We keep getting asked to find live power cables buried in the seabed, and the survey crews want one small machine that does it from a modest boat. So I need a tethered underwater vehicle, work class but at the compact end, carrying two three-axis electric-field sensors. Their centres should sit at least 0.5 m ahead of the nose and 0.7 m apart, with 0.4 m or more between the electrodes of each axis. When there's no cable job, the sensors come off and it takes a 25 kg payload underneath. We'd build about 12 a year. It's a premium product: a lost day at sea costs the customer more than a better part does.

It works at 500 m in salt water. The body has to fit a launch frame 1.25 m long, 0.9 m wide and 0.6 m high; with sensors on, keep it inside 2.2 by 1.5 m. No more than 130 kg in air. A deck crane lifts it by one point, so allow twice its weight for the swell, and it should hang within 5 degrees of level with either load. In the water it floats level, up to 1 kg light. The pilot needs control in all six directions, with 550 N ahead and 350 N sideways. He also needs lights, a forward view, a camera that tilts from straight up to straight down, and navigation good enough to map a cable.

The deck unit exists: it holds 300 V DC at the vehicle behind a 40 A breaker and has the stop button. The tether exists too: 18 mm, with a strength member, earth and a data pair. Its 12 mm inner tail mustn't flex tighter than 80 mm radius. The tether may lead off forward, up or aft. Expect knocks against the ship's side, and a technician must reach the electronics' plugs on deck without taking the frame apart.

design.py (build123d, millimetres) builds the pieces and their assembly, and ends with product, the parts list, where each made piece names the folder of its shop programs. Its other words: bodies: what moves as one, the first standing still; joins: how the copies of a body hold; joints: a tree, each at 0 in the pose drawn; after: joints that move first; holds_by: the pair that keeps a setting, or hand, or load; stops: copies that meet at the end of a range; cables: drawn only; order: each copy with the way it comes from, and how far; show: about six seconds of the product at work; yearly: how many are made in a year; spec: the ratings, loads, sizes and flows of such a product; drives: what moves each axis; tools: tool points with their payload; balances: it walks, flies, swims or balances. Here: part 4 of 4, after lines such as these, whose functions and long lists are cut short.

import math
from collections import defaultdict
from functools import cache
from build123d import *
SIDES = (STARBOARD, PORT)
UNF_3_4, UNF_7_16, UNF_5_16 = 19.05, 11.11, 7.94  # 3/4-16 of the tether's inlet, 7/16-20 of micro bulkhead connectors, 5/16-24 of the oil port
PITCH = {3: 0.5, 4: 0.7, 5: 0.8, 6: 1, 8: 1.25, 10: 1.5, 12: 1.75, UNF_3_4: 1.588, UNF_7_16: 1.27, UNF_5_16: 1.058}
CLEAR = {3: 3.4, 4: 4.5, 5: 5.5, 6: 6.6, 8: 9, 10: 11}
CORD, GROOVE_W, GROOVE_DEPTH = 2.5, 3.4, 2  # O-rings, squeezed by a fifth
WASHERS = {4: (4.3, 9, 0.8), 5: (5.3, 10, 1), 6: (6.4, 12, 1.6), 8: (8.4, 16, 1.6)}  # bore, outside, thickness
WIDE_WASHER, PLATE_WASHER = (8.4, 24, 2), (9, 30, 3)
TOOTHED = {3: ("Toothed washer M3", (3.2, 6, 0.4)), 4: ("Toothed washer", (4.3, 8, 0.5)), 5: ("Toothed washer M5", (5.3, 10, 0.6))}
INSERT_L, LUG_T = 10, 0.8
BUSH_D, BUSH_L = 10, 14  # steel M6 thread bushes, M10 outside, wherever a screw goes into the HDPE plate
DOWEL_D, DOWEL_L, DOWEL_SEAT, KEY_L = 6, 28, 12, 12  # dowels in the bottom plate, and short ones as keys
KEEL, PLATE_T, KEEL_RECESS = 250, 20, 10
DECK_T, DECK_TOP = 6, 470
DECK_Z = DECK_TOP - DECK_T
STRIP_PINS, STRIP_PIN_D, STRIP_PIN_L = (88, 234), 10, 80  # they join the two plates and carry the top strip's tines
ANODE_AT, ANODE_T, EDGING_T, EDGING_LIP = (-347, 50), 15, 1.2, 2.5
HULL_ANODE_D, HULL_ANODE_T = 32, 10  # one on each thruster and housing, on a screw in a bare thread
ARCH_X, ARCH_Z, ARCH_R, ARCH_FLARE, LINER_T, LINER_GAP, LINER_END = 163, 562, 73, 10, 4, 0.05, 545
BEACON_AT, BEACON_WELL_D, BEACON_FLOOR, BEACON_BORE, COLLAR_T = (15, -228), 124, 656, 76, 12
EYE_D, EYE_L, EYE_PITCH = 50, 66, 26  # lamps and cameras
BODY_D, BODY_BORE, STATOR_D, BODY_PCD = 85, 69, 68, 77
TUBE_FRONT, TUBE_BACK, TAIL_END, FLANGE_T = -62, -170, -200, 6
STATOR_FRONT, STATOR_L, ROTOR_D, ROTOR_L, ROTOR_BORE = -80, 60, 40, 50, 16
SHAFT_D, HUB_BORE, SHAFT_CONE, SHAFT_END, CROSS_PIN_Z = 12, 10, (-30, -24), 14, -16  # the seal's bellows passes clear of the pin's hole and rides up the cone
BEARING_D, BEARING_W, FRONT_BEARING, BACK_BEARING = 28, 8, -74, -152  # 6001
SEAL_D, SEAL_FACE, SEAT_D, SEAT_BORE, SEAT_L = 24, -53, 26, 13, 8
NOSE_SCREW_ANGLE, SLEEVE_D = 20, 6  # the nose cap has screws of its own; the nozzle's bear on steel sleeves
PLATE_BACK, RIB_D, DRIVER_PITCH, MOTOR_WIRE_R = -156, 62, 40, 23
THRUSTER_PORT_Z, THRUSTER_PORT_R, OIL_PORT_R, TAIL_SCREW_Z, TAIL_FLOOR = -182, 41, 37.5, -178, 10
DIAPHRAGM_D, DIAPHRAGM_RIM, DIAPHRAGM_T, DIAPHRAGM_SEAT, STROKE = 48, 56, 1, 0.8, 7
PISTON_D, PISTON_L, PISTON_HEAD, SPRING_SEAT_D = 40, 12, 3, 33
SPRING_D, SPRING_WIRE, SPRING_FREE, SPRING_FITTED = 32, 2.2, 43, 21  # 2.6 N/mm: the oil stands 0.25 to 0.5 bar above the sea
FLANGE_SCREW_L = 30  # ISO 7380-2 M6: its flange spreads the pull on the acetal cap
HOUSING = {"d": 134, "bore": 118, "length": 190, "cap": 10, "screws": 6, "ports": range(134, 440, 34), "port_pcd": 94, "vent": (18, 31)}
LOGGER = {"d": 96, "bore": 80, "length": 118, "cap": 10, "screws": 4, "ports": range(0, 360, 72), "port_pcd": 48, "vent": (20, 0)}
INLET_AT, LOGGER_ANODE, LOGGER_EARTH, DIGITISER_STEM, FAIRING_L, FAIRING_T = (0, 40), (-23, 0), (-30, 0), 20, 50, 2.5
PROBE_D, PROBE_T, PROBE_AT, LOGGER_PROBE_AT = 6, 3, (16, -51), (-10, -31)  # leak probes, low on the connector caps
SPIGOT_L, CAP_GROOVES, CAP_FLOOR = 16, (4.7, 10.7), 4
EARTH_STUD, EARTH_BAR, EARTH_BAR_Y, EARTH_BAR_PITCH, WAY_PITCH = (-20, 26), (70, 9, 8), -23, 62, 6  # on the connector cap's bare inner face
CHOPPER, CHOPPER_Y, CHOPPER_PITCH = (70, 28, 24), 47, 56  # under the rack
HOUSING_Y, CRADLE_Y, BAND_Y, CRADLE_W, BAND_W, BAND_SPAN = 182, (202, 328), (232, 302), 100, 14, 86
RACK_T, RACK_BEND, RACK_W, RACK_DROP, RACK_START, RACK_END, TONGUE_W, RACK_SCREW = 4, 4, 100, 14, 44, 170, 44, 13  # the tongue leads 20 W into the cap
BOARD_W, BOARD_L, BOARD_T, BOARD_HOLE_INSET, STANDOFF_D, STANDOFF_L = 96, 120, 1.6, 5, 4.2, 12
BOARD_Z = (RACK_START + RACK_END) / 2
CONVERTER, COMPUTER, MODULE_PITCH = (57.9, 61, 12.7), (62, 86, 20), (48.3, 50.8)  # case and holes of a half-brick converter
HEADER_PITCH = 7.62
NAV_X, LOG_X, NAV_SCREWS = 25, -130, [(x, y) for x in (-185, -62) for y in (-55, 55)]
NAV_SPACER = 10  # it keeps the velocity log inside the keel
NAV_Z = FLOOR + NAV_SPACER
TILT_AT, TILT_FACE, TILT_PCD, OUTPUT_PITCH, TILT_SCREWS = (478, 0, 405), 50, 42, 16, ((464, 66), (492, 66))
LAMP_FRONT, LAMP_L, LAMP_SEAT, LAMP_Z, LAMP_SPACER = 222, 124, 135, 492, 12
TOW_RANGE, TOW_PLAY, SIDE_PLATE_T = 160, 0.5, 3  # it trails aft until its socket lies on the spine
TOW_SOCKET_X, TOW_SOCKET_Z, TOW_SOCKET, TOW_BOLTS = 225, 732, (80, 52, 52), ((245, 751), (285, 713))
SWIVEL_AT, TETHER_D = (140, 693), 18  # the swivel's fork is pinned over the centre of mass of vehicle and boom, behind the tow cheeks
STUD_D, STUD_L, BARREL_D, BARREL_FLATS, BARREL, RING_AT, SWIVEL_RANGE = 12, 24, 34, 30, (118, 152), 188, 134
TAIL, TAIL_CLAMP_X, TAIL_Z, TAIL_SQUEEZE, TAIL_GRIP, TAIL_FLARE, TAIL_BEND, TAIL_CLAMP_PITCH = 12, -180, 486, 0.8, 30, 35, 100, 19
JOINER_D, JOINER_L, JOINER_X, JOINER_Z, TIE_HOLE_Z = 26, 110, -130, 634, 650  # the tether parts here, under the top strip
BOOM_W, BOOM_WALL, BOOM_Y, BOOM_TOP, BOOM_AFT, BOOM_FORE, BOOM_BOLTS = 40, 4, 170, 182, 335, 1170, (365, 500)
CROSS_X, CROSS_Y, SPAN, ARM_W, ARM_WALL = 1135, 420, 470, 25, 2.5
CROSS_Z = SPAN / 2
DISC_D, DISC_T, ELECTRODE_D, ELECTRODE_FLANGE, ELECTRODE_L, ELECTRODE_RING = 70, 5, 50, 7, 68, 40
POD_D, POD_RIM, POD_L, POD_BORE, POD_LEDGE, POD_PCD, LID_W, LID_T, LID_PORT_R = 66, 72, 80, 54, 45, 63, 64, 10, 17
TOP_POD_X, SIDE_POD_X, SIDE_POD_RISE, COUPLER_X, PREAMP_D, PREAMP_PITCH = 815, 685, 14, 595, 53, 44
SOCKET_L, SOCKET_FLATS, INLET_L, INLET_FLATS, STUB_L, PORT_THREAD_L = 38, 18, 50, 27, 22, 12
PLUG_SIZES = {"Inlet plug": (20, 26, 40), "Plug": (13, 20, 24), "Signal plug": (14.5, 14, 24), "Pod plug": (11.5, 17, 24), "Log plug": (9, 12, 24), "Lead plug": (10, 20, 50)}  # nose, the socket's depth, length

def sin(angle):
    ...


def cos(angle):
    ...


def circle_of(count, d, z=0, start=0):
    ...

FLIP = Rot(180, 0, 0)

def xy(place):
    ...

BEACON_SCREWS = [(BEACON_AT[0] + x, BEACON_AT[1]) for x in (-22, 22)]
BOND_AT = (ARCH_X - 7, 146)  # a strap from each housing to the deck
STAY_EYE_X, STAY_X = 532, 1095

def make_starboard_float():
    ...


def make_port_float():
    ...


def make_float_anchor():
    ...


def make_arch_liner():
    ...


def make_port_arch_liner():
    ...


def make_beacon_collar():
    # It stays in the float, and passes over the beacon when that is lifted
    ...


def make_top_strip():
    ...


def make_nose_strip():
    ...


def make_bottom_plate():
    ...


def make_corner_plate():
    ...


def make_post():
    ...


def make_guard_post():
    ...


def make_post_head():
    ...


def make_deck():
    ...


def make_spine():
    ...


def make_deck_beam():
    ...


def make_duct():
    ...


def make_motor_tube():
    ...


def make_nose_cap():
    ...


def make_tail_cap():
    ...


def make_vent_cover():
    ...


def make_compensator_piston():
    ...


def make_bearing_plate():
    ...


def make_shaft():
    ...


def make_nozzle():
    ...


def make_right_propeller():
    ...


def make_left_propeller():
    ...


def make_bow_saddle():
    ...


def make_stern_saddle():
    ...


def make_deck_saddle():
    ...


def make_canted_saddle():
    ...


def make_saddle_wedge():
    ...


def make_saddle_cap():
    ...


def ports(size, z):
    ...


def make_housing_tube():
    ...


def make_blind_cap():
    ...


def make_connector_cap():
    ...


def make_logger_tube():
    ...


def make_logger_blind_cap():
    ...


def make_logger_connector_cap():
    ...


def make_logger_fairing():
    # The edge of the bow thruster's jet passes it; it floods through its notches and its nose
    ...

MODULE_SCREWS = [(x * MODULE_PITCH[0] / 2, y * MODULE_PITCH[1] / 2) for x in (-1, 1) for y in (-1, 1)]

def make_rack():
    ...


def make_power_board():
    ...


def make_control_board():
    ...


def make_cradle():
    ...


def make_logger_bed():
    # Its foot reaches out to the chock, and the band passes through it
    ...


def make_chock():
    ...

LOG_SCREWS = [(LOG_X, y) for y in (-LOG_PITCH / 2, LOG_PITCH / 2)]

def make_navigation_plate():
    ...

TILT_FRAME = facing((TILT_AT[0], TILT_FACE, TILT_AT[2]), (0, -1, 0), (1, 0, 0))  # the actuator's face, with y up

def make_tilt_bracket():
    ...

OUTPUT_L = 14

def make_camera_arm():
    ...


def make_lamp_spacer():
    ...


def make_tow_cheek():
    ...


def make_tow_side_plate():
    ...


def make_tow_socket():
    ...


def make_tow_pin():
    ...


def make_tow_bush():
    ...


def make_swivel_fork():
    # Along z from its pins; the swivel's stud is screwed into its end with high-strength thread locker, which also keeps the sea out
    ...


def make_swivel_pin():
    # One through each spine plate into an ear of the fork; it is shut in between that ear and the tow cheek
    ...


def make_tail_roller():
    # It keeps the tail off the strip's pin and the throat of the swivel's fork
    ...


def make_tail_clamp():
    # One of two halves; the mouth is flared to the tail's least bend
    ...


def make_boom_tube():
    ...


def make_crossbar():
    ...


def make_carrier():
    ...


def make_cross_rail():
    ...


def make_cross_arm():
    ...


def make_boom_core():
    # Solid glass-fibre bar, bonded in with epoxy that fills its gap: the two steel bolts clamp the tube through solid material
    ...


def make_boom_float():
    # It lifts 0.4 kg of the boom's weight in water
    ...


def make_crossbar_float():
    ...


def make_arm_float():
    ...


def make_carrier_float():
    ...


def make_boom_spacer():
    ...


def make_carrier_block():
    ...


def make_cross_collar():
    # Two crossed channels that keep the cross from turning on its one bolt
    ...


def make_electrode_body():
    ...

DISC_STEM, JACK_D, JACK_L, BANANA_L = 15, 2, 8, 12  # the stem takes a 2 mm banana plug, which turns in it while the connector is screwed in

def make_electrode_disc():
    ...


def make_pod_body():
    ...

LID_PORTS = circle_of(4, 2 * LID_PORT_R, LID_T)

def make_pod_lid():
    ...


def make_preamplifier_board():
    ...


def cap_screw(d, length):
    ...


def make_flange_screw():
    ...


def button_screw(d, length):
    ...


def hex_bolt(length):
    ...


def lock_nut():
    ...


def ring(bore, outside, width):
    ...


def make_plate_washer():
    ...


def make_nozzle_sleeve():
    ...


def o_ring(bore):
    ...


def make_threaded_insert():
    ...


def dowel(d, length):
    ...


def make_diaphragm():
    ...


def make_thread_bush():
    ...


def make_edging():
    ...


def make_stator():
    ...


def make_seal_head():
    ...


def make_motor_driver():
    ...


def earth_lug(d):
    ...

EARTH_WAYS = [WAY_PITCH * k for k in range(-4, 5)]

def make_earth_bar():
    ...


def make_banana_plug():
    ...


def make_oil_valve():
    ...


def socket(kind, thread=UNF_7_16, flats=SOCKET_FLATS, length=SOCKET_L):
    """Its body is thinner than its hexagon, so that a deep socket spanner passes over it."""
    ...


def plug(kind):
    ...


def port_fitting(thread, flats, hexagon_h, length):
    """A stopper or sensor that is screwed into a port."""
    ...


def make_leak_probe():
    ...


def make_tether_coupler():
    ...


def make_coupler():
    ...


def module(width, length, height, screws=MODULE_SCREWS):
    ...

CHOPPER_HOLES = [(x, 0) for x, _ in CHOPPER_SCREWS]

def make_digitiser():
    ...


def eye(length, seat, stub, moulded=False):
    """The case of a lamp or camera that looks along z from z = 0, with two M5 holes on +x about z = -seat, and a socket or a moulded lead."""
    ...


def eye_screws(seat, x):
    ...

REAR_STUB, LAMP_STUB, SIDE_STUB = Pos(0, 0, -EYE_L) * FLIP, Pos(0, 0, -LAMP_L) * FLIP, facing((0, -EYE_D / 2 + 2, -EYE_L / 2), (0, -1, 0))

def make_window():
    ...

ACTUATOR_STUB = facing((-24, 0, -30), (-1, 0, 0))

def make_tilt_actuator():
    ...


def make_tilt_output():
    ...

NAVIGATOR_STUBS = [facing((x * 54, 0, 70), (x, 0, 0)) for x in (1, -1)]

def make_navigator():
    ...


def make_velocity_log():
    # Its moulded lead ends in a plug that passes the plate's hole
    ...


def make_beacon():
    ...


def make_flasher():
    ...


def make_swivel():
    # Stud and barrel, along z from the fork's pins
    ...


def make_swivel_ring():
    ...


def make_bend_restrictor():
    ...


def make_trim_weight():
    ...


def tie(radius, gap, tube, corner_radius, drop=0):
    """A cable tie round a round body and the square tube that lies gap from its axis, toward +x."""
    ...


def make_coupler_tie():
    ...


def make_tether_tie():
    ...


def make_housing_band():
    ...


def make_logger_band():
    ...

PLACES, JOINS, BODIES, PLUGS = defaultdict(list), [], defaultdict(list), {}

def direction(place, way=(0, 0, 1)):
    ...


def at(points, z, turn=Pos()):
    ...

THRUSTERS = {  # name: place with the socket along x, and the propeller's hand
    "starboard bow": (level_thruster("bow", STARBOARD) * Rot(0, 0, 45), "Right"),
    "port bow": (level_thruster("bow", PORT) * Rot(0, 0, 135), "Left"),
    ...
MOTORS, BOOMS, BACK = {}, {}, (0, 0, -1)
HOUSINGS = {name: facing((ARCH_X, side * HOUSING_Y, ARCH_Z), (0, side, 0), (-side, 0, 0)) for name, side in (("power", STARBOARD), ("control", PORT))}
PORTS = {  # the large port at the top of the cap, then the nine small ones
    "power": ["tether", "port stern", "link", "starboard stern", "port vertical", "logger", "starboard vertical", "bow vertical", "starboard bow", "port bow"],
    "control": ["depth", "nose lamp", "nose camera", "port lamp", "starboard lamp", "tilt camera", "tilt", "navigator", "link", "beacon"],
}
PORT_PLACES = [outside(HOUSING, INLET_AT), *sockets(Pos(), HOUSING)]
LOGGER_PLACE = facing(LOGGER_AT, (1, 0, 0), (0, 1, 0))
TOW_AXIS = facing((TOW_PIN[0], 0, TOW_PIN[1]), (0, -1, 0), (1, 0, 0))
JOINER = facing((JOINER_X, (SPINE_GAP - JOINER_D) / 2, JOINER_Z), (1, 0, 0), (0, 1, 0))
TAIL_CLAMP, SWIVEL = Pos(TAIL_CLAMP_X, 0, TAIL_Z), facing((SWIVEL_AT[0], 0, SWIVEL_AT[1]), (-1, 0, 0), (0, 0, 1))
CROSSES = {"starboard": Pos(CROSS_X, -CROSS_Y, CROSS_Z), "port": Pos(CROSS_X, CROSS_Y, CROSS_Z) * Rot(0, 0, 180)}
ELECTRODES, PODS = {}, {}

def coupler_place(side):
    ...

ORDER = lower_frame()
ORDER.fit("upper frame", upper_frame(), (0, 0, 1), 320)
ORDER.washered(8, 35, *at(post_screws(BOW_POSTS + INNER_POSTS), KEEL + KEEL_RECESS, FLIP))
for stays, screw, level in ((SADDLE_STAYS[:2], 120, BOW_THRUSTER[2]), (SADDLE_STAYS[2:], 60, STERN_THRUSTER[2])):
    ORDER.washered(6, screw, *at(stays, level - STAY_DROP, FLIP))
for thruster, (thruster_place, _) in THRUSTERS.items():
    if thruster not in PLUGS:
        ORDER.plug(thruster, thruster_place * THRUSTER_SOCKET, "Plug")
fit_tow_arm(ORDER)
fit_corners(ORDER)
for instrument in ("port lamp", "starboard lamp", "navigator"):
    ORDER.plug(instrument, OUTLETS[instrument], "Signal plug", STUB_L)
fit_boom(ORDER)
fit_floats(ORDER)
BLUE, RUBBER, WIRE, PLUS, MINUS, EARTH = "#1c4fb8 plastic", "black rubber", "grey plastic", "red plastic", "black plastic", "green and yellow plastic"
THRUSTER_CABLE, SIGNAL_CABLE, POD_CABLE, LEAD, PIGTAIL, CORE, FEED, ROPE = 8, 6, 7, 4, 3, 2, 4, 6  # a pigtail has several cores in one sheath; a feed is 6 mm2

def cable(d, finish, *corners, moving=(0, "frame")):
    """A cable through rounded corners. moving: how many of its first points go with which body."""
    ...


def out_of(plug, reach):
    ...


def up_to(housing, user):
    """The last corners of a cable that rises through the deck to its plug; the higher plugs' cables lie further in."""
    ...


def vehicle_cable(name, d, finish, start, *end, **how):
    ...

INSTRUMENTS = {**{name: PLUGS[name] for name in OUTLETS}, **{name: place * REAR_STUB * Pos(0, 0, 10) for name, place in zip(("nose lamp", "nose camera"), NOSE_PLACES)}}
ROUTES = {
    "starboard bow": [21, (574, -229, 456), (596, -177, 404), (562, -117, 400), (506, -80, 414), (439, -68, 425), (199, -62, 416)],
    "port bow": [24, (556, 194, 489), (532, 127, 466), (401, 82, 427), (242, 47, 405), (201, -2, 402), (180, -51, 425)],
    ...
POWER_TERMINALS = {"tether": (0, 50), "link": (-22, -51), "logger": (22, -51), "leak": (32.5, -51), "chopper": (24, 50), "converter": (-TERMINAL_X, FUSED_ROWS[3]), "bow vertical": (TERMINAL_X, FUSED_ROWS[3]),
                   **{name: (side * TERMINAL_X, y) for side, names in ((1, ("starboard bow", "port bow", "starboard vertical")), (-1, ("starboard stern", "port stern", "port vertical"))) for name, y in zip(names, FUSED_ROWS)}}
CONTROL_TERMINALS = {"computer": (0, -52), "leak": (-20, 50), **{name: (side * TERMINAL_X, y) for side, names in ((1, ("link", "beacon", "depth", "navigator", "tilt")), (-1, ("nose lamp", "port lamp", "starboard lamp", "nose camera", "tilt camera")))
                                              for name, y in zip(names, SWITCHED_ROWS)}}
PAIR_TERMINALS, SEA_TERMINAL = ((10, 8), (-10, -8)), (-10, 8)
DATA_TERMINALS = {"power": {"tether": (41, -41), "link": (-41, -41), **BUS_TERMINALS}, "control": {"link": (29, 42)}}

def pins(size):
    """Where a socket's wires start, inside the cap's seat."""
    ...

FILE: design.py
def housing_wires(name, terminals, unit, unit_length):
    """From each socket through the cap and over the board to its terminals, to the earth stud or its own way in the earth bar, and round the rack's end to the units beneath it."""
    place, face, wires = HOUSINGS[name], STANDOFF_L + BOARD_T - RACK_DROP, []
    stud, ways = (EARTH_STUD[0] - 10, EARTH_STUD[1]), dict(zip(sorted(xy(port) for port in PORT_PLACES[1:]), EARTH_WAYS))
    for user, (x, y), start in [*((user, xy(port), pins(HOUSING)) for user, port in zip(PORTS[name], PORT_PLACES)), ("leak", PROBE_AT, SPIGOT_L + PROBE_T)]:
        (u, v), data = terminals[user], DATA_TERMINALS[name].get(user)
        side = math.copysign(1, u if abs(x) < 1 else x)
        cores = [(-3, 0, u - 3.75, v, 30, FEED, PLUS), (3, 0, u + 3.75, v, 30, FEED, MINUS)] if user == "tether" else [(0, 0, u, v - HEADER_PITCH / 2 * (user in THRUSTERS), 30, CORE if user == "leak" else PIGTAIL, WIRE)]
        for dx, dy, u, v, over, d, finish in cores + ([(0, -3, *data, 34, CORE, WIRE)] if data else []):
            lane = side * (32 + dy)
            climb = [(lane, -24, 32)] * (y < -30) + [(lane, over, 32)] * (y < -10) + [(lane, over, 52)] * (abs(y) < 10)
            wires.append(wire(place, (x + dx, y + dy, start), (x + dx, y + dy, 30), *climb, (u, over, BOARD_Z - v), (u, face, BOARD_Z - v), d=d, finish=finish))
        if (name, user) in (("power", "tether"), ("control", "link")):
            dy, d = (5, FEED) if user == "tether" else (3, CORE)
            wires.append(wire(place, (x, y + dy, start), (x, y + dy, SPIGOT_L + 4), (x, y + dy, 38), (*stud, 38), (*stud, SPIGOT_L + LUG_T), d=d, finish=EARTH))
        elif name == "power" and user != "leak":
            way = (ways[x, y], EARTH_BAR_Y)
            wires.append(wire(place, (x, y + 3, start), (x, y + 3, 38), *[(side * 38, EARTH_BAR_Y, 38)] * (y > -10), (*way, 38), (*way, SPIGOT_L + EARTH_BAR[2] - 5), d=CORE, finish=EARTH))
    (u, v), far, under = terminals[unit], RACK_END + 10, -RACK_DROP - 8
    looms = [(u, v, -8, PLUS), (u, v - HEADER_PITCH, -4, MINUS), (0, terminals["link"][1], 4, WIRE)] if name == "power" else [(u - 11, v, -11, PLUS), (u - 7, v, -7, MINUS), (u + 4, v, 4, WIRE)]
    for u, v, x, finish in looms:
        wires.append(wire(place, (u, face, BOARD_Z - v), (u, 20, BOARD_Z - v), (x, 20, far), (x, under, far), (x, under, BOARD_Z + unit_length / 2), finish=finish))
    if name == "power":
        (u, v), low, end = terminals["chopper"], -RACK_DROP - 19, BOARD_Z - CHOPPER_Y + CHOPPER[1] / 2
        for du, finish in ((-3.75, PLUS), (3.75, MINUS)):
            wires.append(wire(place, (u + du, face, BOARD_Z - v), (u + du, 38, BOARD_Z - v), (u + du, 38, far), (u + du, low, far), (u + du, low, end), d=FEED, finish=finish))
    side = math.copysign(1, place.position.Y)
    wires.append(cable(FEED, EARTH, (ARCH_X, side * (HOUSING_Y - HOUSING["cap"] - LUG_T), DECK_TOP + 22), (ARCH_X, side * BOND_AT[1], DECK_TOP + 22), (ARCH_X, side * BOND_AT[1], DECK_TOP + LUG_T)))
    return wires


def wire(place, *corners, d=PIGTAIL, finish=WIRE):
    return cable(d, finish, *(place * Pos(*c) for c in corners))


def thruster_wires(place):
    under, winding = PLATE_BACK - 13, STATOR_FRONT - STATOR_L
    pin, z = THRUSTER_PORT_R - 12, THRUSTER_PORT_Z
    return [*(wire(place, (pin, y, z), (4, y, z), (4, y, PLATE_BACK - 15), d=CORE, finish=finish) for y, finish in ((-2.4, PLUS), (0, WIRE), (2.4, MINUS))),
            wire(place, (pin, 0, z - 2.4), (18, 0, z - 2.4), (5.5, DRIVER_PITCH / 2, z - 2.4), (5.5, DRIVER_PITCH / 2, PLATE_BACK - 8 - LUG_T), d=CORE, finish=EARTH),
            wire(place, (8, DRIVER_PITCH / 2, PLATE_BACK - 8 - LUG_T), (8, DRIVER_PITCH / 2, under - 5), (MOTOR_WIRE_R + 1, 2.6, under - 5), (MOTOR_WIRE_R + 1, 2.6, winding), d=CORE, finish=EARTH),  # to the stator's iron
            *(wire(place, (way * 11, 0, under), (way * MOTOR_WIRE_R, 0, under), (way * MOTOR_WIRE_R, 0, winding)) for way in (1, -1))]  # phases, Hall sensors


def sensor_cables(name, side):
    top, beside, coupler = f"{name} top pod", f"{name} side pod", coupler_place(side)
    leads = {("x", 1): (top, 0), ("x", -1): (top, 1), ("z", 1): (top, 2), ("z", -1): (top, 3), ("y", 1): (beside, 2), ("y", -1): (beside, 3)}  # both ends of an axis go to one amplifier
    return [
        vehicle_cable(top, POD_CABLE, RUBBER, PLUGS["logger", top], *out_of(coupler * FLIP, 32)[::-1]),
        cable(POD_CABLE, RUBBER, *out_of(coupler * Pos(0, 0, 100), 15), *out_of(PLUGS[top, "out"], 15)[::-1]),
        vehicle_cable(beside, POD_CABLE, RUBBER, PLUGS["logger", beside], *out_of(PLUGS[beside, "out"], 40)[::-1]),
        *(vehicle_cable(f"{name} {axis} {end}", LEAD, BLUE, PLUGS[name, axis, end], *out_of(PLUGS[port], 24)[::-1]) for (axis, end), port in leads.items()),
        *(wire(ELECTRODES[name, axis, end], (0, 0, 12 - ELECTRODE_L), (0, 0, -DISC_T - DISC_STEM - BANANA_L), d=CORE) for axis, end in leads),
        *(wire(PODS[pod], (0, 0, 12), (0, 0, POD_LEDGE)) for pod in (top, beside)),
        *(wire(PODS[pod], (*xy(LID_PORTS[k]), POD_L + LID_T - 12), (*xy(LID_PORTS[k]), POD_LEDGE + 14), (*terminal, POD_LEDGE + 14), (*terminal, POD_LEDGE + BOARD_T), d=CORE)
          for (pod, k), terminal in [*((port, PAIR_TERMINALS[port[1] // 2]) for port in leads.values()), ((beside, 1), SEA_TERMINAL)]),
    ]


def stay(side):
    """A rope from the deck's eye, with a turn round the boom."""
    inner, outer, low = side * (BOOM_Y - 34), side * (BOOM_Y + 34), BOOM_TOP - BOOM_W - 14
    return cable(ROPE, "#e9e5da plastic", (STAY_EYE_X, side * 3.2, DECK_TOP), (STAY_EYE_X, side * 3.2, DECK_Z - 18), (STAY_X - 6, inner - side * 8, CROSS_Z + 2), (STAY_X - 6, inner, low), (STAY_X, outer, low),
                 (STAY_X + 6, outer, BOOM_TOP + 14), (STAY_X + 6, inner, BOOM_TOP + 14))

# Rails
#   300 V, 40 A: from the surface unit, whose 40 A breaker guards the tether and its 50 A contacts, to the power board. Seven motors and the converter
#     draw 24 A at their rating and 36 A at their peak. The stop button is on the surface unit and opens this rail.
#     The 300 V holds at the vehicle's inlet: the surface unit raises its output with the current, to make up the tether's drop.
#     Each branch has a link rated for 400 V DC in open clips 20 mm apart. A brake chopper takes what the motors give back above 340 V, and a varistor the spikes.
#   24 V, 12 A: from the converter, which has its own fuse on the power board; through a 1.1 A fuse to the logger, and a 10 A fuse and the link to the control board.
#   15 V, 0.2 A: from the digitiser, isolated from all else, by the four pod cables to the preamplifier boards; a reference electrode on each side ties it to the sea.
#   5 V, 0.1 A: from the regulator on the control board.
#   Earth: the tether's core, 6 mm2 like the feeds, has a stud of its own in the power housing. From the earth bar beside it a core of each thruster's cable, the logger's
#     and the link goes to a lug at the far end; a strap bonds each large housing to the deck. The surface unit watches the insulation.
# Data: the tether's pair, the logger's pair and the thrusters' bus go over the power board and through the link to the computer.
# Seven thruster motors: each has its driver in its tail cap (300 V, 6 A), with wires to the phases and the Hall sensors; a thruster cable
#   brings 300 V from a fuse of its own on the power board, and the isolated RS-485 bus. They have no brakes.
#   Its eight contacts: two for 300 V, two for the return, earth, bus A, bus B, and the bus's common, which is the 24 V rail's ground.
# Camera tilt: driver and encoder are in the actuator; its cable brings 24 V and RS-485 from the control board.
# Three lamps: each is switched by a transistor on the control board and has its own cable.
# Two cameras, beacon, navigator and depth sensor: 24 V and data on a terminal of the control board each; the velocity log plugs into the navigator.
# Three leak probes: the two housings' go to the control board's processor, the logger's to the digitiser.
# Twelve electrodes: a lead each, the two of an axis to one AC-coupled differential amplifier; a pod cable each to the digitiser in the logger.
CABLES = [
    cable(TETHER_D, RUBBER, (TOW_SOCKET_X + 10, 0, TOW_SOCKET_Z), (348, 0, TOW_SOCKET_Z), (392, 0, TOW_SOCKET_Z), *ROUTES["tether"], moving=(2, "tow arm")),
    {"d": TAIL, "finish": RUBBER, "through": [["tow arm", [TOW_SOCKET_X + 10, 0, TOW_SOCKET_Z], [-1, 0, 0]], ["frame", [120, 0, 608], [-cos(75), 0, -sin(75)]],
                                              *cable(TAIL, RUBBER, TAIL_CLAMP * Pos(TAIL_GRIP / 2, 0, 0), *ROUTES["tail"], JOINER * Pos(0, 0, -JOINER_L / 2))["through"]]},
    cable(TAIL, RUBBER, JOINER * Pos(0, 0, JOINER_L / 2), *ROUTES["inlet"], *out_of(PLUGS["power", "tether"], 47)[::-1]),
    cable(THRUSTER_CABLE, BLUE, *up_to("power", "link")[::-1], *ROUTES["link"], *up_to("control", "link")),
    *(vehicle_cable(name, THRUSTER_CABLE, BLUE, PLUGS[name], *up_to("power", name)) for name in THRUSTERS),
    vehicle_cable("logger", SIGNAL_CABLE, BLUE, PLUGS["logger", "logger"], *up_to("power", "logger")),
    *(vehicle_cable(name, SIGNAL_CABLE, BLUE, start, *up_to("control", name), moving=(int(name == "tilt camera"), "camera")) for name, start in INSTRUMENTS.items()),
    cable(SIGNAL_CABLE, BLUE, PLUGS["log"], (LOG_X, 0, PLUGS["log"].position.Z), (LOG_X, 0, NAV_Z + 20)),
    *(c for name, side in zip(CROSSES, SIDES) for c in sensor_cables(name, side)),
    *(stay(side) for side in SIDES),
    *(c for place, _ in THRUSTERS.values() for c in thruster_wires(place)),
    *housing_wires("power", POWER_TERMINALS, "converter", CONVERTER[1]),
    *housing_wires("control", CONTROL_TERMINALS, "computer", COMPUTER[1]),
    *(wire(LOGGER_PLACE, (*xy(port), pins(LOGGER)), (*xy(port), SPIGOT_L + DIGITISER_STEM)) for port in ports(LOGGER, 0)),
    wire(LOGGER_PLACE, (*LOGGER_PROBE_AT, SPIGOT_L + PROBE_T), (*LOGGER_PROBE_AT, SPIGOT_L + DIGITISER_STEM), d=CORE),
    wire(LOGGER_PLACE, (5, 22, pins(LOGGER)), (5, 22, SPIGOT_L + 11), (LOGGER_EARTH[0] + 7, 0, SPIGOT_L + 11), (LOGGER_EARTH[0] + 7, 0, SPIGOT_L + LUG_T), d=CORE, finish=EARTH),
]


def copies(name, piece):
    return [place * piece for place in PLACES[name]]


if __name__ == "__main__":
    assembly = Compound(children=[
        *copies("Bottom plate", make_bottom_plate()),  # Bottom plate
        *copies("Thread bush", make_thread_bush()),  # Thread bush
        *copies("Dowel", dowel(DOWEL_D, DOWEL_L)),  # Dowel
        *copies("Guard post", make_guard_post()),  # Guard post
        *copies("Washer M8", ring(*WASHERS[8])),  # Washer M8
        *copies("Duct", make_duct()),  # Duct
        *copies("Washer M6", ring(*WASHERS[6])),  # Washer M6
        *copies("Trim weight", make_trim_weight()),  # Trim weight
        *copies("Bow saddle", make_bow_saddle()),  # Bow saddle
        *copies("Stern saddle", make_stern_saddle()),  # Stern saddle
        *copies("Wide washer", ring(*WIDE_WASHER)),  # Wide washer
        *copies("Boom spacer", make_boom_spacer()),  # Boom spacer
        *copies("Boom tube", make_boom_tube()),  # Boom tube
        *copies("Boom core", make_boom_core()),  # Boom core
        *copies("Boom float", make_boom_float()),  # Boom float
        *copies("Plate washer", make_plate_washer()),  # Plate washer
        *copies("Motor tube", make_motor_tube()),  # Motor tube
        *copies("Stator", make_stator()),  # Stator
        *copies("Nose cap", make_nose_cap()),  # Nose cap
        *copies("Motor O-ring", o_ring(BODY_BORE - 2 * GROOVE_DEPTH)),  # Motor O-ring
        *copies("Seal head", make_seal_head()),  # Seal head
        *copies("Seal seat", ring(SEAT_BORE, SEAT_D, SEAT_L)),  # Seal seat
        *copies("Shaft", make_shaft()),  # Shaft
        *copies("Rotor", ring(ROTOR_BORE, ROTOR_D, ROTOR_L)),  # Rotor
        *copies("Bearing inner ring", ring(SHAFT_D, 17.1, BEARING_W)),  # Bearing inner ring
        *copies("Bearing outer ring", ring(17.5, BEARING_D, BEARING_W)),  # Bearing outer ring
        *copies("Bearing plate", make_bearing_plate()),  # Bearing plate
        *copies("Motor driver", make_motor_driver()),  # Motor driver
        *copies("Earth lug M3", earth_lug(3)),  # Earth lug M3
        *copies("Tail cap", make_tail_cap()),  # Tail cap
        *copies("Socket", socket("Plug")),  # Socket
        *copies("Oil valve", make_oil_valve()),  # Oil valve
        *copies("Diaphragm", make_diaphragm()),  # Diaphragm
        *copies("Compensator piston", make_compensator_piston()),  # Compensator piston
        *copies("Compensator spring", ring(SPRING_D - 2 * SPRING_WIRE, SPRING_D, SPRING_FITTED)),  # Compensator spring
        *copies("Vent cover", make_vent_cover()),  # Vent cover
        *copies("Hull anode", ring(CLEAR[4], HULL_ANODE_D, HULL_ANODE_T)),  # Hull anode
        *copies("Toothed washer M3", ring(*TOOTHED[3][1])),  # Toothed washer M3
        *copies("Toothed washer", ring(*TOOTHED[4][1])),  # Toothed washer
        *copies("Toothed washer M5", ring(*TOOTHED[5][1])),  # Toothed washer M5
        *copies("Nozzle", make_nozzle()),  # Nozzle
        *copies("Nozzle sleeve", make_nozzle_sleeve()),  # Nozzle sleeve
        *copies("Washer M4", ring(*WASHERS[4])),  # Washer M4
        *copies("Cross pin", dowel(4, 24)),  # Cross pin
        *copies("Right propeller", make_right_propeller()),  # Right propeller
        *copies("Washer M5", ring(*WASHERS[5])),  # Washer M5
        *copies("Saddle cap", make_saddle_cap()),  # Saddle cap
        *copies("Key", dowel(DOWEL_D, KEY_L)),  # Key
        *copies("Left propeller", make_left_propeller()),  # Left propeller
        *copies("Navigation plate", make_navigation_plate()),  # Navigation plate
        *copies("Velocity log", make_velocity_log()),  # Velocity log
        *copies("Navigator", make_navigator()),  # Navigator
        *copies("Spacer", ring(CLEAR[6], 16, NAV_SPACER)),  # Spacer
        *copies("Logger bed", make_logger_bed()),  # Logger bed
        *copies("Chock", make_chock()),  # Chock
        *copies("Logger connector cap", make_logger_connector_cap()),  # Logger connector cap
        *copies("Logger O-ring", o_ring(LOGGER["bore"] - 2 * GROOVE_DEPTH)),  # Logger O-ring
        *copies("Red socket", socket("Signal plug")),  # Red socket
        *copies("Pod socket", socket("Pod plug")),  # Pod socket
        *copies("Digitiser", make_digitiser()),  # Digitiser
        *copies("Logger tube", make_logger_tube()),  # Logger tube
        *copies("Logger blind cap", make_logger_blind_cap()),  # Logger blind cap
        *copies("Vent plug", port_fitting(UNF_7_16, 16, 5, 7)),  # Vent plug
        *copies("Leak probe", make_leak_probe()),  # Leak probe
        *copies("Logger fairing", make_logger_fairing()),  # Logger fairing
        *copies("Logger band", make_logger_band()),  # Logger band
        *copies("Plug", plug("Plug")),  # Plug
        *copies("Signal plug", plug("Signal plug")),  # Signal plug
        *copies("Pod plug", plug("Pod plug")),  # Pod plug
        *copies("Log plug", plug("Log plug")),  # Log plug
        *copies("Inlet socket", socket("Inlet plug", UNF_3_4, INLET_FLATS, INLET_L)),  # Inlet socket
        *copies("Inlet plug", plug("Inlet plug")),  # Inlet plug
        *copies("Deck", make_deck()),  # Deck
        *copies("Edging", make_edging()),  # Edging
        *copies("Deck beam", make_deck_beam()),  # Deck beam
        *copies("Spine", make_spine()),  # Spine
        *copies("Strip pin", dowel(STRIP_PIN_D, STRIP_PIN_L)),  # Strip pin
        *copies("Post", make_post()),  # Post
        *copies("Post head", make_post_head()),  # Post head
        *copies("Connector cap", make_connector_cap()),  # Connector cap
        *copies("Housing O-ring", o_ring(HOUSING["bore"] - 2 * GROOVE_DEPTH)),  # Housing O-ring
        *copies("Rack", make_rack()),  # Rack
        *copies("Standoff", ring(3, STANDOFF_D, STANDOFF_L)),  # Standoff
        *copies("Converter", module(*CONVERTER)),  # Converter
        *copies("Earth lug M4", earth_lug(4)),  # Earth lug M4
        *copies("Earth lug M6", earth_lug(6)),  # Earth lug M6
        *copies("Bonding lug", earth_lug(4)),  # Bonding lug
        *copies("Earth bar", make_earth_bar()),  # Earth bar
        *copies("Brake chopper", module(*CHOPPER, CHOPPER_HOLES)),  # Brake chopper
        *copies("Power board", make_power_board()),  # Power board
        *copies("Housing tube", make_housing_tube()),  # Housing tube
        *copies("Blind cap", make_blind_cap()),  # Blind cap
        *copies("Cradle", make_cradle()),  # Cradle
        *copies("Housing band", make_housing_band()),  # Housing band
        *copies("Depth sensor", port_fitting(UNF_3_4, 24, 8, 22)),  # Depth sensor
        *copies("Computer", module(*COMPUTER)),  # Computer
        *copies("Control board", make_control_board()),  # Control board
        *copies("Nose strip", make_nose_strip()),  # Nose strip
        *copies("Threaded insert", make_threaded_insert()),  # Threaded insert
        *copies("Nose lamp", eye(EYE_L, EYE_L / 2, REAR_STUB, moulded=True)),  # Nose lamp
        *copies("Window", make_window()),  # Window
        *copies("Nose camera", eye(EYE_L, EYE_L / 2, REAR_STUB, moulded=True)),  # Nose camera
        *copies("Starboard float", make_starboard_float()),  # Starboard float
        *copies("Float anchor", make_float_anchor()),  # Float anchor
        *copies("Arch liner", make_arch_liner()),  # Arch liner
        *copies("Port float", make_port_float()),  # Port float
        *copies("Port arch liner", make_port_arch_liner()),  # Port arch liner
        *copies("Flasher", make_flasher()),  # Flasher
        *copies("Beacon collar", make_beacon_collar()),  # Beacon collar
        *copies("Beacon", make_beacon()),  # Beacon
        *copies("Anode", ring(CLEAR[5], 56, ANODE_T)),  # Anode
        *copies("Deck saddle", make_deck_saddle()),  # Deck saddle
        *copies("Saddle wedge", make_saddle_wedge()),  # Saddle wedge
        *copies("Canted saddle", make_canted_saddle()),  # Canted saddle
        *copies("Tilt bracket", make_tilt_bracket()),  # Tilt bracket
        *copies("Tilt actuator", make_tilt_actuator()),  # Tilt actuator
        *copies("Tilt output", make_tilt_output()),  # Tilt output
        *copies("Camera arm", make_camera_arm()),  # Camera arm
        *copies("Tilt camera", eye(EYE_L, EYE_L / 2, SIDE_STUB)),  # Tilt camera
        *copies("Top strip", make_top_strip()),  # Top strip
        *copies("Tow bush", make_tow_bush()),  # Tow bush
        *copies("Swivel", make_swivel()),  # Swivel
        *copies("Swivel ring", make_swivel_ring()),  # Swivel ring
        *copies("Swivel fork", make_swivel_fork()),  # Swivel fork
        *copies("Swivel pin", make_swivel_pin()),  # Swivel pin
        *copies("Tail roller", make_tail_roller()),  # Tail roller
        *copies("Tail clamp", make_tail_clamp()),  # Tail clamp
        *copies("Tow socket", make_tow_socket()),  # Tow socket
        *copies("Bend restrictor", make_bend_restrictor()),  # Bend restrictor
        *copies("Tow cheek", make_tow_cheek()),  # Tow cheek
        *copies("Tow side plate", make_tow_side_plate()),  # Tow side plate
        *copies("Tow pin", make_tow_pin()),  # Tow pin
        *copies("Tether coupler", make_tether_coupler()),  # Tether coupler
        *copies("Tether tie", make_tether_tie()),  # Tether tie
        *copies("Corner plate", make_corner_plate()),  # Corner plate
        *copies("Lamp spacer", make_lamp_spacer()),  # Lamp spacer
        *copies("Bow lamp", eye(LAMP_L, LAMP_FRONT - LAMP_SEAT, LAMP_STUB)),  # Bow lamp
        *copies("Crossbar", make_crossbar()),  # Crossbar
        *copies("Crossbar float", make_crossbar_float()),  # Crossbar float
        *copies("Nylon nut", lock_nut()),  # Nylon nut
        *copies("Carrier block", make_carrier_block()),  # Carrier block
        *copies("Carrier", make_carrier()),  # Carrier
        *copies("Carrier float", make_carrier_float()),  # Carrier float
        *copies("Arm float", make_arm_float()),  # Arm float
        *copies("Cross collar", make_cross_collar()),  # Cross collar
        *copies("Cross rail", make_cross_rail()),  # Cross rail
        *copies("Cross arm", make_cross_arm()),  # Cross arm
        *copies("Electrode body", make_electrode_body()),  # Electrode body
        *copies("Electrode O-ring", o_ring(ELECTRODE_RING)),  # Electrode O-ring
        *copies("Electrode disc", make_electrode_disc()),  # Electrode disc
        *copies("Banana plug", make_banana_plug()),  # Banana plug
        *copies("Green socket", socket("Lead plug")),  # Green socket
        *copies("Lead plug", plug("Lead plug")),  # Lead plug
        *copies("Electrode tie", tie(ELECTRODE_D / 2, ELECTRODE_D / 2, ARM_W, ARM_WALL)),  # Electrode tie
        *copies("Pod body", make_pod_body()),  # Pod body
        *copies("Preamplifier board", make_preamplifier_board()),  # Preamplifier board
        *copies("Pod lid", make_pod_lid()),  # Pod lid
        *copies("Pod O-ring", o_ring(POD_BORE - 2 * GROOVE_DEPTH)),  # Pod O-ring
        *copies("Reference electrode", port_fitting(UNF_7_16, 16, 5, 45)),  # Reference electrode
        *copies("Port stopper", port_fitting(UNF_7_16, 16, 5, 7)),  # Port stopper
        *copies("Pod tie", tie(POD_D / 2, POD_RIM / 2, BOOM_W, BOOM_WALL)),  # Pod tie
        *copies("Side pod tie", tie(POD_D / 2, POD_RIM / 2, BOOM_W, BOOM_WALL, SIDE_POD_RISE)),  # Side pod tie
        *copies("Coupler", make_coupler()),  # Coupler
        *copies("Coupler tie", make_coupler_tie()),  # Coupler tie
        *copies("Nut M8", lock_nut()),  # Nut M8
        *copies("Nylon bolt M8x60", hex_bolt(60)),  # Nylon bolt M8x60
        *copies("Nylon bolt M8x80", hex_bolt(80)),  # Nylon bolt M8x80
        *copies("Nylon bolt M8x90", hex_bolt(90)),  # Nylon bolt M8x90
        *copies("Screw M3x8", cap_screw(3, 8)),  # Screw M3x8
        *copies("Screw M3x10", cap_screw(3, 10)),  # Screw M3x10
        *copies("Screw M3x16", cap_screw(3, 16)),  # Screw M3x16
        *copies("Screw M4x12", cap_screw(4, 12)),  # Screw M4x12
        *copies("Screw M4x16", cap_screw(4, 16)),  # Screw M4x16
        *copies("Screw M4x20", cap_screw(4, 20)),  # Screw M4x20
        *copies("Screw M4x40", cap_screw(4, 40)),  # Screw M4x40
        *copies("Screw M5x12", cap_screw(5, 12)),  # Screw M5x12
        *copies("Screw M5x16", cap_screw(5, 16)),  # Screw M5x16
        *copies("Screw M5x20", cap_screw(5, 20)),  # Screw M5x20
        *copies("Screw M5x30", cap_screw(5, 30)),  # Screw M5x30
        *copies("Screw M6x12", cap_screw(6, 12)),  # Screw M6x12
        *copies("Screw M6x16", cap_screw(6, 16)),  # Screw M6x16
        *copies("Screw M6x20", cap_screw(6, 20)),  # Screw M6x20
        *copies("Screw M6x25", cap_screw(6, 25)),  # Screw M6x25
        *copies("Screw M6x30", cap_screw(6, 30)),  # Screw M6x30
        *copies("Flange screw", make_flange_screw()),  # Flange screw
        *copies("Screw M6x40", cap_screw(6, 40)),  # Screw M6x40
        *copies("Screw M6x60", cap_screw(6, 60)),  # Screw M6x60
        *copies("Screw M6x120", cap_screw(6, 120)),  # Screw M6x120
        *copies("Screw M8x20", cap_screw(8, 20)),  # Screw M8x20
        *copies("Screw M8x30", cap_screw(8, 30)),  # Screw M8x30
        *copies("Screw M8x35", cap_screw(8, 35)),  # Screw M8x35
        *copies("Screw M8x110", cap_screw(8, 110)),  # Screw M8x110
        *copies("Screw M8x150", cap_screw(8, 150)),  # Screw M8x150
        *copies("Button screw M4x10", button_screw(4, 10)),  # Button screw M4x10
        *copies("Button screw M6x25", button_screw(6, 25)),  # Button screw M6x25
    ])


ALUMINIUM, SHEET, STAINLESS, ACETAL = "aluminium 6061-T6", "aluminium 5052-H32", "stainless steel 316", "acetal (POM)"
GLASS_FIBRE = "phenolic laminate"
SYNTACTIC = "foam"
BLACK, ANODISED = "black plastic", "black anodised"
MADE = {
    (SYNTACTIC, "#f5d90a paint"): ["Starboard float", "Port float"],
    (SYNTACTIC, "white plastic"): ["Boom float", "Crossbar float", "Carrier float", "Arm float"],
    ("HDPE", BLACK): ["Bottom plate", "Corner plate", "Top strip"],
    (ACETAL, BLACK): ["Post", "Guard post", "Post head", "Bow saddle", "Stern saddle", "Deck saddle", "Canted saddle", "Saddle cap", "Cradle", "Tow bush", "Tail roller", "Boom spacer", "Pod body", "Pod lid",
                      "Compensator piston"],
    ("PA12", BLACK): ["Nose strip", "Arch liner", "Port arch liner", "Logger fairing", "Nozzle", "Saddle wedge", "Tilt bracket", "Camera arm", "Lamp spacer", "Tail clamp"],
    ("PA12", "#4c5055 plastic"): ["Duct"],
    ("PA12", "#9c1226 plastic"): ["Right propeller", "Left propeller"],
    ("PA12", "#eab23a plastic"): ["Chock", "Logger bed"],
    ("PA12", "white plastic"): ["Carrier block", "Cross collar"],
    (ALUMINIUM, ANODISED): ["Spine", "Deck beam", "Motor tube", "Nose cap", "Tail cap", "Vent cover", "Housing tube", "Blind cap", "Connector cap", "Logger tube", "Logger blind cap", "Logger connector cap", "Tow cheek", "Tow socket"],
    (ALUMINIUM, "#8c8068 anodised"): ["Swivel fork"],
    (ALUMINIUM, "aluminium"): ["Bearing plate"],
    (SHEET, ANODISED): ["Deck", "Navigation plate"],
    (SHEET, "grey anodised"): ["Tow side plate"],
    (SHEET, "aluminium"): ["Rack"],
    (STAINLESS, "stainless steel"): ["Shaft", "Tow pin", "Swivel pin", "Float anchor"],
    (GLASS_FIBRE, "#e6e3d6 plastic"): ["Boom tube", "Boom core", "Crossbar"],
    (GLASS_FIBRE, "#dde3e6 plastic"): ["Carrier", "Cross rail", "Cross arm"],
    ("PVC", BLACK): ["Electrode body", "Beacon collar"],
    ("titanium grade 2", "titanium"): ["Electrode disc"],
    ("FR4", "green"): ["Power board", "Control board", "Preamplifier board"],
}


def thread(d, place, depth, male=False):
    """A thread that runs depth into the piece from place."""
    return {"male": male, "d": d, "pitch": PITCH.get(d, 1), "from": list(place.position), "to": list((place * Pos(0, 0, -depth)).position)}


def bought(name, finish, grams=None, threads=(), **more):
    return {"bought": name, "finish": finish, **({"grams": grams} if grams else {}), **({"threads": list(threads)} if threads else {}), **more}


def mouth_thread(kind, place):
    nose, depth, _ = PLUG_SIZES[kind]
    return thread(nose, place, depth)


def bulkhead(name, finish, grams, kind, size=UNF_7_16, length=SOCKET_L):
    return bought(f"{name}, with face seal and locking sleeve", finish, grams, [thread(size, Pos(), PORT_THREAD_L, True), mouth_thread(kind, Pos(0, 0, length))])


def cable_plug(name, grams, kind):
    nose, depth, _ = PLUG_SIZES[kind]
    return bought(name, BLACK, grams, [thread(nose, Pos(), depth - 2, True)])


def outlet_thread(place, kind="Signal plug"):
    return [mouth_thread(kind, place * Pos(0, 0, STUB_L))]


def eye_threads(seat):
    return [thread(5, p, 10) for p in eye_screws(seat, EYE_D / 2)]


PORT_THREAD, MODULE_THREADS = [thread(UNF_7_16, Pos(), PORT_THREAD_L, True)], [thread(3, p, 8) for p in at(MODULE_SCREWS, 0)]
MOTOR, ACTUATOR = "frameless brushless motor 68 x 60, 300 V 3.3 A 1000 W, with Hall sensors", "subsea tilt actuator 24 V 10 W, 100:1, absolute encoder, double shaft seal"
LIFTING_SWIVEL = f"lifting swivel with stud M{STUD_D} x {STUD_L} and ring, 1 t, stainless"
PIECES = {name: {"folder": name.lower().replace(" ", "_"), "material": material, "finish": finish} for (material, finish), names in MADE.items() for name in names}
PIECES["Electrode disc"]["threads"] = [thread(8, Pos(0, 0, -DISC_T - 3), DISC_STEM - 3, True)]
PIECES["Electrode body"]["threads"] = [thread(8, Pos(0, 0, -DISC_T), 18), thread(UNF_7_16, Pos(0, 0, -ELECTRODE_L) * FLIP, 15)]
PIECES |= {
    "Stator": bought(MOTOR, "copper", 950),
    "Rotor": bought(MOTOR, "steel", 390),
    "Motor driver": bought("brushless motor driver module 300 V 6 A, isolated RS-485, with thermal protector, pressure tolerant", "green plastic", 60),
    "Bearing inner ring": {"bought": "BEARING 6001"},
    "Bearing outer ring": {"bought": "BEARING 6001"},
    "Seal head": bought("rotating head of a mechanical face seal for a 12 mm shaft, 24 x 13, carbon face, FKM bellows and spring, 10 bar", "black rubber", 12, material="rubber FKM"),
    "Seal seat": bought(f"silicon carbide seat in an FKM cup, {SEAT_BORE} x {SEAT_D} x {SEAT_L}, of a mechanical face seal", "black rubber", 8, material="rubber FKM"),
    "Nozzle sleeve": bought(f"flanged compression sleeve M4, {SLEEVE_D} x {FLANGE_T}, stainless", "stainless steel", material=STAINLESS),
    "Cross pin": bought("ISO2338 4x24", "stainless steel"),
    "Strip pin": bought(f"ISO2338 {STRIP_PIN_D}x{STRIP_PIN_L}", "stainless steel"),
    "Dowel": bought(f"ISO2338 {DOWEL_D}x{DOWEL_L}", "stainless steel"),
    "Key": bought(f"ISO2338 {DOWEL_D}x{KEY_L}", "stainless steel"),
    "Thread bush": bought(f"slotted thread bush M6, M10 x {BUSH_L} outside, stainless", "stainless steel", threads=[thread(BUSH_D, Pos(), BUSH_L, True), thread(6, Pos(), BUSH_L)], material=STAINLESS),
    "Flange screw": bought(f"flanged button head screw M6x{FLANGE_SCREW_L}, stainless", "stainless steel", threads=[thread(6, Pos(), FLANGE_SCREW_L, True)], material=STAINLESS),
    "Wide washer": bought("large plain washer 8.4 x 24 x 2, ISO 7093", "stainless steel", material=STAINLESS),
    "Plate washer": bought("square plate washer 9 x 30 x 3, stainless", "stainless steel", material=STAINLESS),
    **{name: bought(f"toothed washer {bore} x {across}, DIN 6798", "stainless steel", material=STAINLESS) for name, (bore, across, _) in TOOTHED.values()},
    "Compensator spring": bought(f"compression spring {SPRING_WIRE} x {SPRING_D} x {SPRING_FREE} free, 3 active coils, ground ends, stainless 316", "stainless steel", 14, material=STAINLESS),
    "Diaphragm": bought(f"rolling diaphragm {DIAPHRAGM_D} / {PISTON_D}, stroke {2 * STROKE}, NBR", "black rubber", material="rubber NBR"),
    "Edging": bought("edge grommet strip for 6 mm plate, EPDM", "black rubber", material="rubber EPDM"),
    "Banana plug": bought("banana plug 2 mm", "brass", material="brass C260"),
    "Spacer": bought(f"plastic spacer M6 x {NAV_SPACER}", BLACK, material=ACETAL),
    "Oil valve": bought("oil filling and relief valve 5/16-24 with seal", "stainless steel", 8, [thread(UNF_5_16, Pos(), 10, True)]),
    **{f"{name} O-ring": {"bought": f"ORING {bore:g}x{CORD}"} for name, bore in (("Motor", BODY_BORE - 2 * GROOVE_DEPTH), ("Housing", HOUSING["bore"] - 2 * GROOVE_DEPTH), ("Logger", LOGGER["bore"] - 2 * GROOVE_DEPTH), ("Pod", POD_BORE - 2 * GROOVE_DEPTH), ("Electrode", ELECTRODE_RING))},
    "Inlet socket": bulkhead("power bulkhead connector 3/4-16, 300 V 50 A, two poles, earth and a data pair", BLACK, 130, "Inlet plug", UNF_3_4, INLET_L),
    "Socket": bulkhead("micro bulkhead connector 7/16-20, 300 V 10 A on doubled contacts, 8 in all", BLACK, 38, "Plug"),
    "Red socket": bulkhead("micro bulkhead connector 7/16-20, 24 V 10 A on doubled contacts, 12 in all", "#d3283c plastic", 38, "Signal plug"),
    "Pod socket": bulkhead("micro bulkhead connector 7/16-20, 15 V, 6 contacts", "#d3283c plastic", 38, "Pod plug"),
    "Green socket": bulkhead("micro bulkhead connector 7/16-20, 2 contacts", "#128a4c plastic", 38, "Lead plug"),
    "Inlet plug": cable_plug("keyed wet-mate power plug 300 V 50 A, with shrouded contacts", 70, "Inlet plug"),
    "Plug": cable_plug("keyed wet-mate cable plug 300 V 10 A, 8 contacts", 22, "Plug"),
    "Signal plug": cable_plug("keyed wet-mate cable plug 24 V 10 A, 12 contacts", 22, "Signal plug"),
    "Pod plug": cable_plug("keyed wet-mate cable plug 15 V, 6 contacts", 22, "Pod plug"),
    "Log plug": cable_plug("keyed wet-mate cable plug of the velocity log, 4 contacts", 20, "Log plug"),
    "Lead plug": cable_plug("keyed wet-mate cable plug, 2 contacts", 25, "Lead plug"),
    "Tether coupler": bought("inline wet-mate power connector pair 300 V 50 A", BLACK, 140),

    "Vent plug": bought("vent and vacuum-test plug 7/16-20 with seal", "aluminium", 8, PORT_THREAD),
    "Port stopper": bought("blanking plug 7/16-20 with seal", BLACK, 4, PORT_THREAD),
    "Reference electrode": bought("silver chloride reference electrode 7/16-20 with seal", BLACK, 20, PORT_THREAD),
    "Leak probe": bought("water leak probe", "white plastic", material="PC"),
    "Coupler": bought("inline wet-mate connector pair, 6 contacts", "#d3283c plastic", 60),
    "Depth sensor": bought("pressure sensor 60 bar 3/4-16 with seal", "stainless steel", 80, [thread(UNF_3_4, Pos(), PORT_THREAD_L, True)]),
    "Converter": bought("half-brick DC-DC converter 300 V to 24 V 300 W", BLACK, 130, MODULE_THREADS),
    "Brake chopper": bought("brake chopper module for a 300 V DC bus, on at 340 V, 200 J a stop, with resistor and fuse", "aluminium", 90, [thread(3, p, 8) for p in at(CHOPPER_HOLES, 0)]),
    "Computer": bought("embedded computer 24 V 15 W with Ethernet switch and tether modem", "aluminium", 160, MODULE_THREADS),
    "Digitiser": bought("24-bit six-channel isolated digitiser 24 V 6 W, with a 15 V sensor supply and a leak input", "green plastic", 350, [thread(6, Pos(), 9, True)]),
    "Nose lamp": bought("subsea LED lamp 24 V 20 W", "stainless steel", 240, eye_threads(EYE_L / 2)),
    "Bow lamp": bought("subsea LED floodlight 24 V 40 W", ANODISED, 420, eye_threads(LAMP_FRONT - LAMP_SEAT) + outlet_thread(LAMP_STUB)),
    "Nose camera": bought("subsea navigation camera 24 V 3 W", "stainless steel", 260, eye_threads(EYE_L / 2)),
    "Tilt camera": bought("subsea HD camera 24 V 4 W", ANODISED, 280, eye_threads(EYE_L / 2) + outlet_thread(SIDE_STUB)),
    "Window": bought("glass port 40 mm", "clear", 14, material="glass"),
    "Tilt actuator": bought(ACTUATOR, ANODISED, 300, [thread(4, p, 10) for p in circle_of(4, TILT_PCD, 0, 45)] + outlet_thread(ACTUATOR_STUB)),
    "Tilt output": bought(ACTUATOR, "stainless steel", 70, [thread(4, p, 9) for p in circle_of(2, OUTPUT_PITCH, OUTPUT_L)]),
    "Navigator": bought("subsea inertial navigator 24 V 12 W", ANODISED, 2600, outlet_thread(NAVIGATOR_STUBS[0]) + outlet_thread(NAVIGATOR_STUBS[1], "Log plug")),
    "Velocity log": bought("Doppler velocity log 24 V 4 W", BLACK, 400, [thread(6, Pos(0, y, 0), 12) for _, y in LOG_SCREWS]),
    "Beacon": bought("acoustic positioning beacon 24 V 5 W", "#6e6048 paint", 1500, [thread(5, Pos(x - BEACON_AT[0], 0, 0) * FLIP, 12) for x, _ in BEACON_SCREWS] + outlet_thread(FLIP)),
    "Flasher": bought("self-contained recovery flasher", "#2b2b22 plastic", 150),
    "Swivel": bought(LIFTING_SWIVEL, "#8c8068 paint", 220, [thread(STUD_D, Pos(0, 0, BARREL[0]), STUD_L, True)]),
    "Swivel ring": bought(LIFTING_SWIVEL, "stainless steel", 170),
    "Bend restrictor": bought("tether bend restrictor and strain relief 18 mm", "black rubber", 30, material="rubber"),
    "Anode": bought("zinc anode 56 x 15", "zinc", 260),
    "Hull anode": bought(f"zinc anode {HULL_ANODE_D} x {HULL_ANODE_T}", "zinc", 55),
    "Trim weight": bought("coated lead trim weight", "dark grey paint", 1550),
    "Housing band": bought("rubber-lined worm-drive band clamp 14 mm", "stainless steel", 55, flexible=True),
    "Logger band": bought("rubber-lined worm-drive band clamp 14 mm, short", "stainless steel", 40, flexible=True),
    **{name: bought(f"cable tie 4.8 x {length}", BLACK, 2, material="PA6", flexible=True) for name, length in (("Electrode tie", 250), ("Pod tie", 360), ("Side pod tie", 370), ("Coupler tie", 200), ("Tether tie", 200))},
    **{f"Earth lug M{d}": bought(f"toothed earth lug M{d}", "brass", material="brass C260") for d in (3, 4, 6)},
    "Bonding lug": bought("toothed earth lug M4, stainless", "stainless steel", material=STAINLESS),
    "Earth bar": bought("earth bar with nine ways, 63 A", "brass", material="brass C260"),
    "Threaded insert": {"bought": f"INSERT M6x{INSERT_L}"},
    "Standoff": {"bought": f"STANDOFF M3x{STANDOFF_L}"},
    "Nylon nut": bought("ISO7040 M8", "white plastic", material="PA6"),  # a self-locking nut all of nylon, in that standard's sizes
    **{name: bought(name.replace("Nylon bolt", "ISO4017"), "white plastic", material="PA6") for name in PLACES if name.startswith("Nylon bolt")},
}
for kind, standard in (("Screw", "ISO4762"), ("Button screw", "ISO7380"), ("Nut", "ISO7040"), ("Washer", "ISO7089")):
    PIECES |= {name: bought(name.replace(kind, standard), "stainless steel") for name in PLACES if name.startswith(kind + " M")}

RPM, THRUST, LIFT = 1900, 235, 2700
product = {
    "name": "Underwater survey vehicle with electric-field sensors",
    "yearly": 12,
    "pieces": PIECES,
    "bodies": {"frame": ["Bottom plate-1"], **BODIES},
    "joins": JOINS,
    "joints": [
        *({"name": f"{name} thruster", "type": "hinge", "on": "frame", "moves": f"{name} propeller", "at": list((place * Pos(0, 0, FRONT_BEARING)).position), "axis": direction(place)} for name, (place, _) in THRUSTERS.items()),
        {"name": "camera tilt", "type": "hinge", "on": "frame", "moves": "camera", "at": list(TILT_FRAME.position), "axis": [0, -1, 0], "range": [-90, 90]},
        {"name": "tow", "type": "hinge", "on": "frame", "moves": "tow arm", "at": list(TOW_AXIS.position), "axis": [0, -1, 0], "range": [0, TOW_RANGE], "holds_by": "load"},  # the tether lifts it
        {"name": "swivel", "type": "hinge", "on": "frame", "moves": "swivel", "at": list(SWIVEL.position), "axis": [0, 1, 0], "range": [0, SWIVEL_RANGE], "holds_by": "load"},  # the sling lifts it
        {"name": "ring", "type": "hinge", "on": "swivel", "moves": "ring", "at": list((SWIVEL * Pos(0, 0, BARREL[1])).position), "axis": direction(SWIVEL), "after": {"swivel": 90}, "holds_by": "load"},
    ],
    "stops": [{"joint": "tow", "at": 0, "between": ["Tow socket-1", "Spine-1"]}, {"joint": "tow", "at": TOW_RANGE, "between": ["Tow socket-1", "Spine-1"]},
              {"joint": "swivel", "at": 0, "between": ["Swivel-1", "Top strip-1"]}, {"joint": "swivel", "at": SWIVEL_RANGE, "between": ["Swivel fork-1", "Tow socket-1"]}],
    "drives": [
        *({"joint": f"{name} thruster", "by": MOTORS[name], "rated": 4.3, "peak": 6.4, "speed": 6 * RPM, "brake": False} for name in THRUSTERS),
        {"joint": "camera tilt", "by": ["Tilt actuator-1", "Tilt output-1"], "rated": 2, "peak": 3, "speed": 30, "brake": False},
    ],
    # The payload takes the place of boom, logger and trim weight; the floats then carry 6 kg of its weight in the sea, and a heavier one brings its own foam
    "tools": [{"on": "Bottom plate-1", "at": [0, 0, KEEL], "payload_kg": 25}],
    "balances": True,  # it swims; on deck it is lashed in its timber cradle, which is not drawn
    "cables": CABLES,
    "order": ORDER,
    "show": [
        {"move": {"tow": 75, **{f"{name} thruster": 720 for name in THRUSTERS if "vertical" in name}}, "seconds": 1.5},
        {"light": True, "seconds": 0.5},
        {"move": {"camera tilt": -70, "tow": 140, **{f"{name} thruster": 1080 if "vertical" in name else 720 for name in THRUSTERS}}, "seconds": 1.5, "steady": True},
        {"move": {"camera tilt": 40, **{f"{name} thruster": 1440 if "vertical" in name or "port" in name else 0 for name in THRUSTERS}}, "seconds": 1.5, "steady": True},
        {"move": {"camera tilt": 0, "tow": 0, **{f"{name} thruster": 720 for name in THRUSTERS}}, "seconds": 1.5},
        {"move": {"swivel": 90}, "seconds": 0.5},
    ],
    # With floats of syntactic foam this one weighs 115 kg in air, 0.6 kg less than the water it displaces; crane and sling go by that
    "spec": {"grams": 100000, "volts": 300, "watts": 7300, "ip": 68,
             # The crane's pull at 2.4 g, and full thrust on the two longest mounts
             "loads": [{"on": "Swivel fork-1", "newtons": LIFT, "way": [0, 0, 1], "at": list(SWIVEL.position)},
                       *({"on": f"Motor tube-{k}", "newtons": THRUST, "way": direction(place)} for k, (place, _) in enumerate(THRUSTERS.values(), 1) if k in (3, 6))]},
}
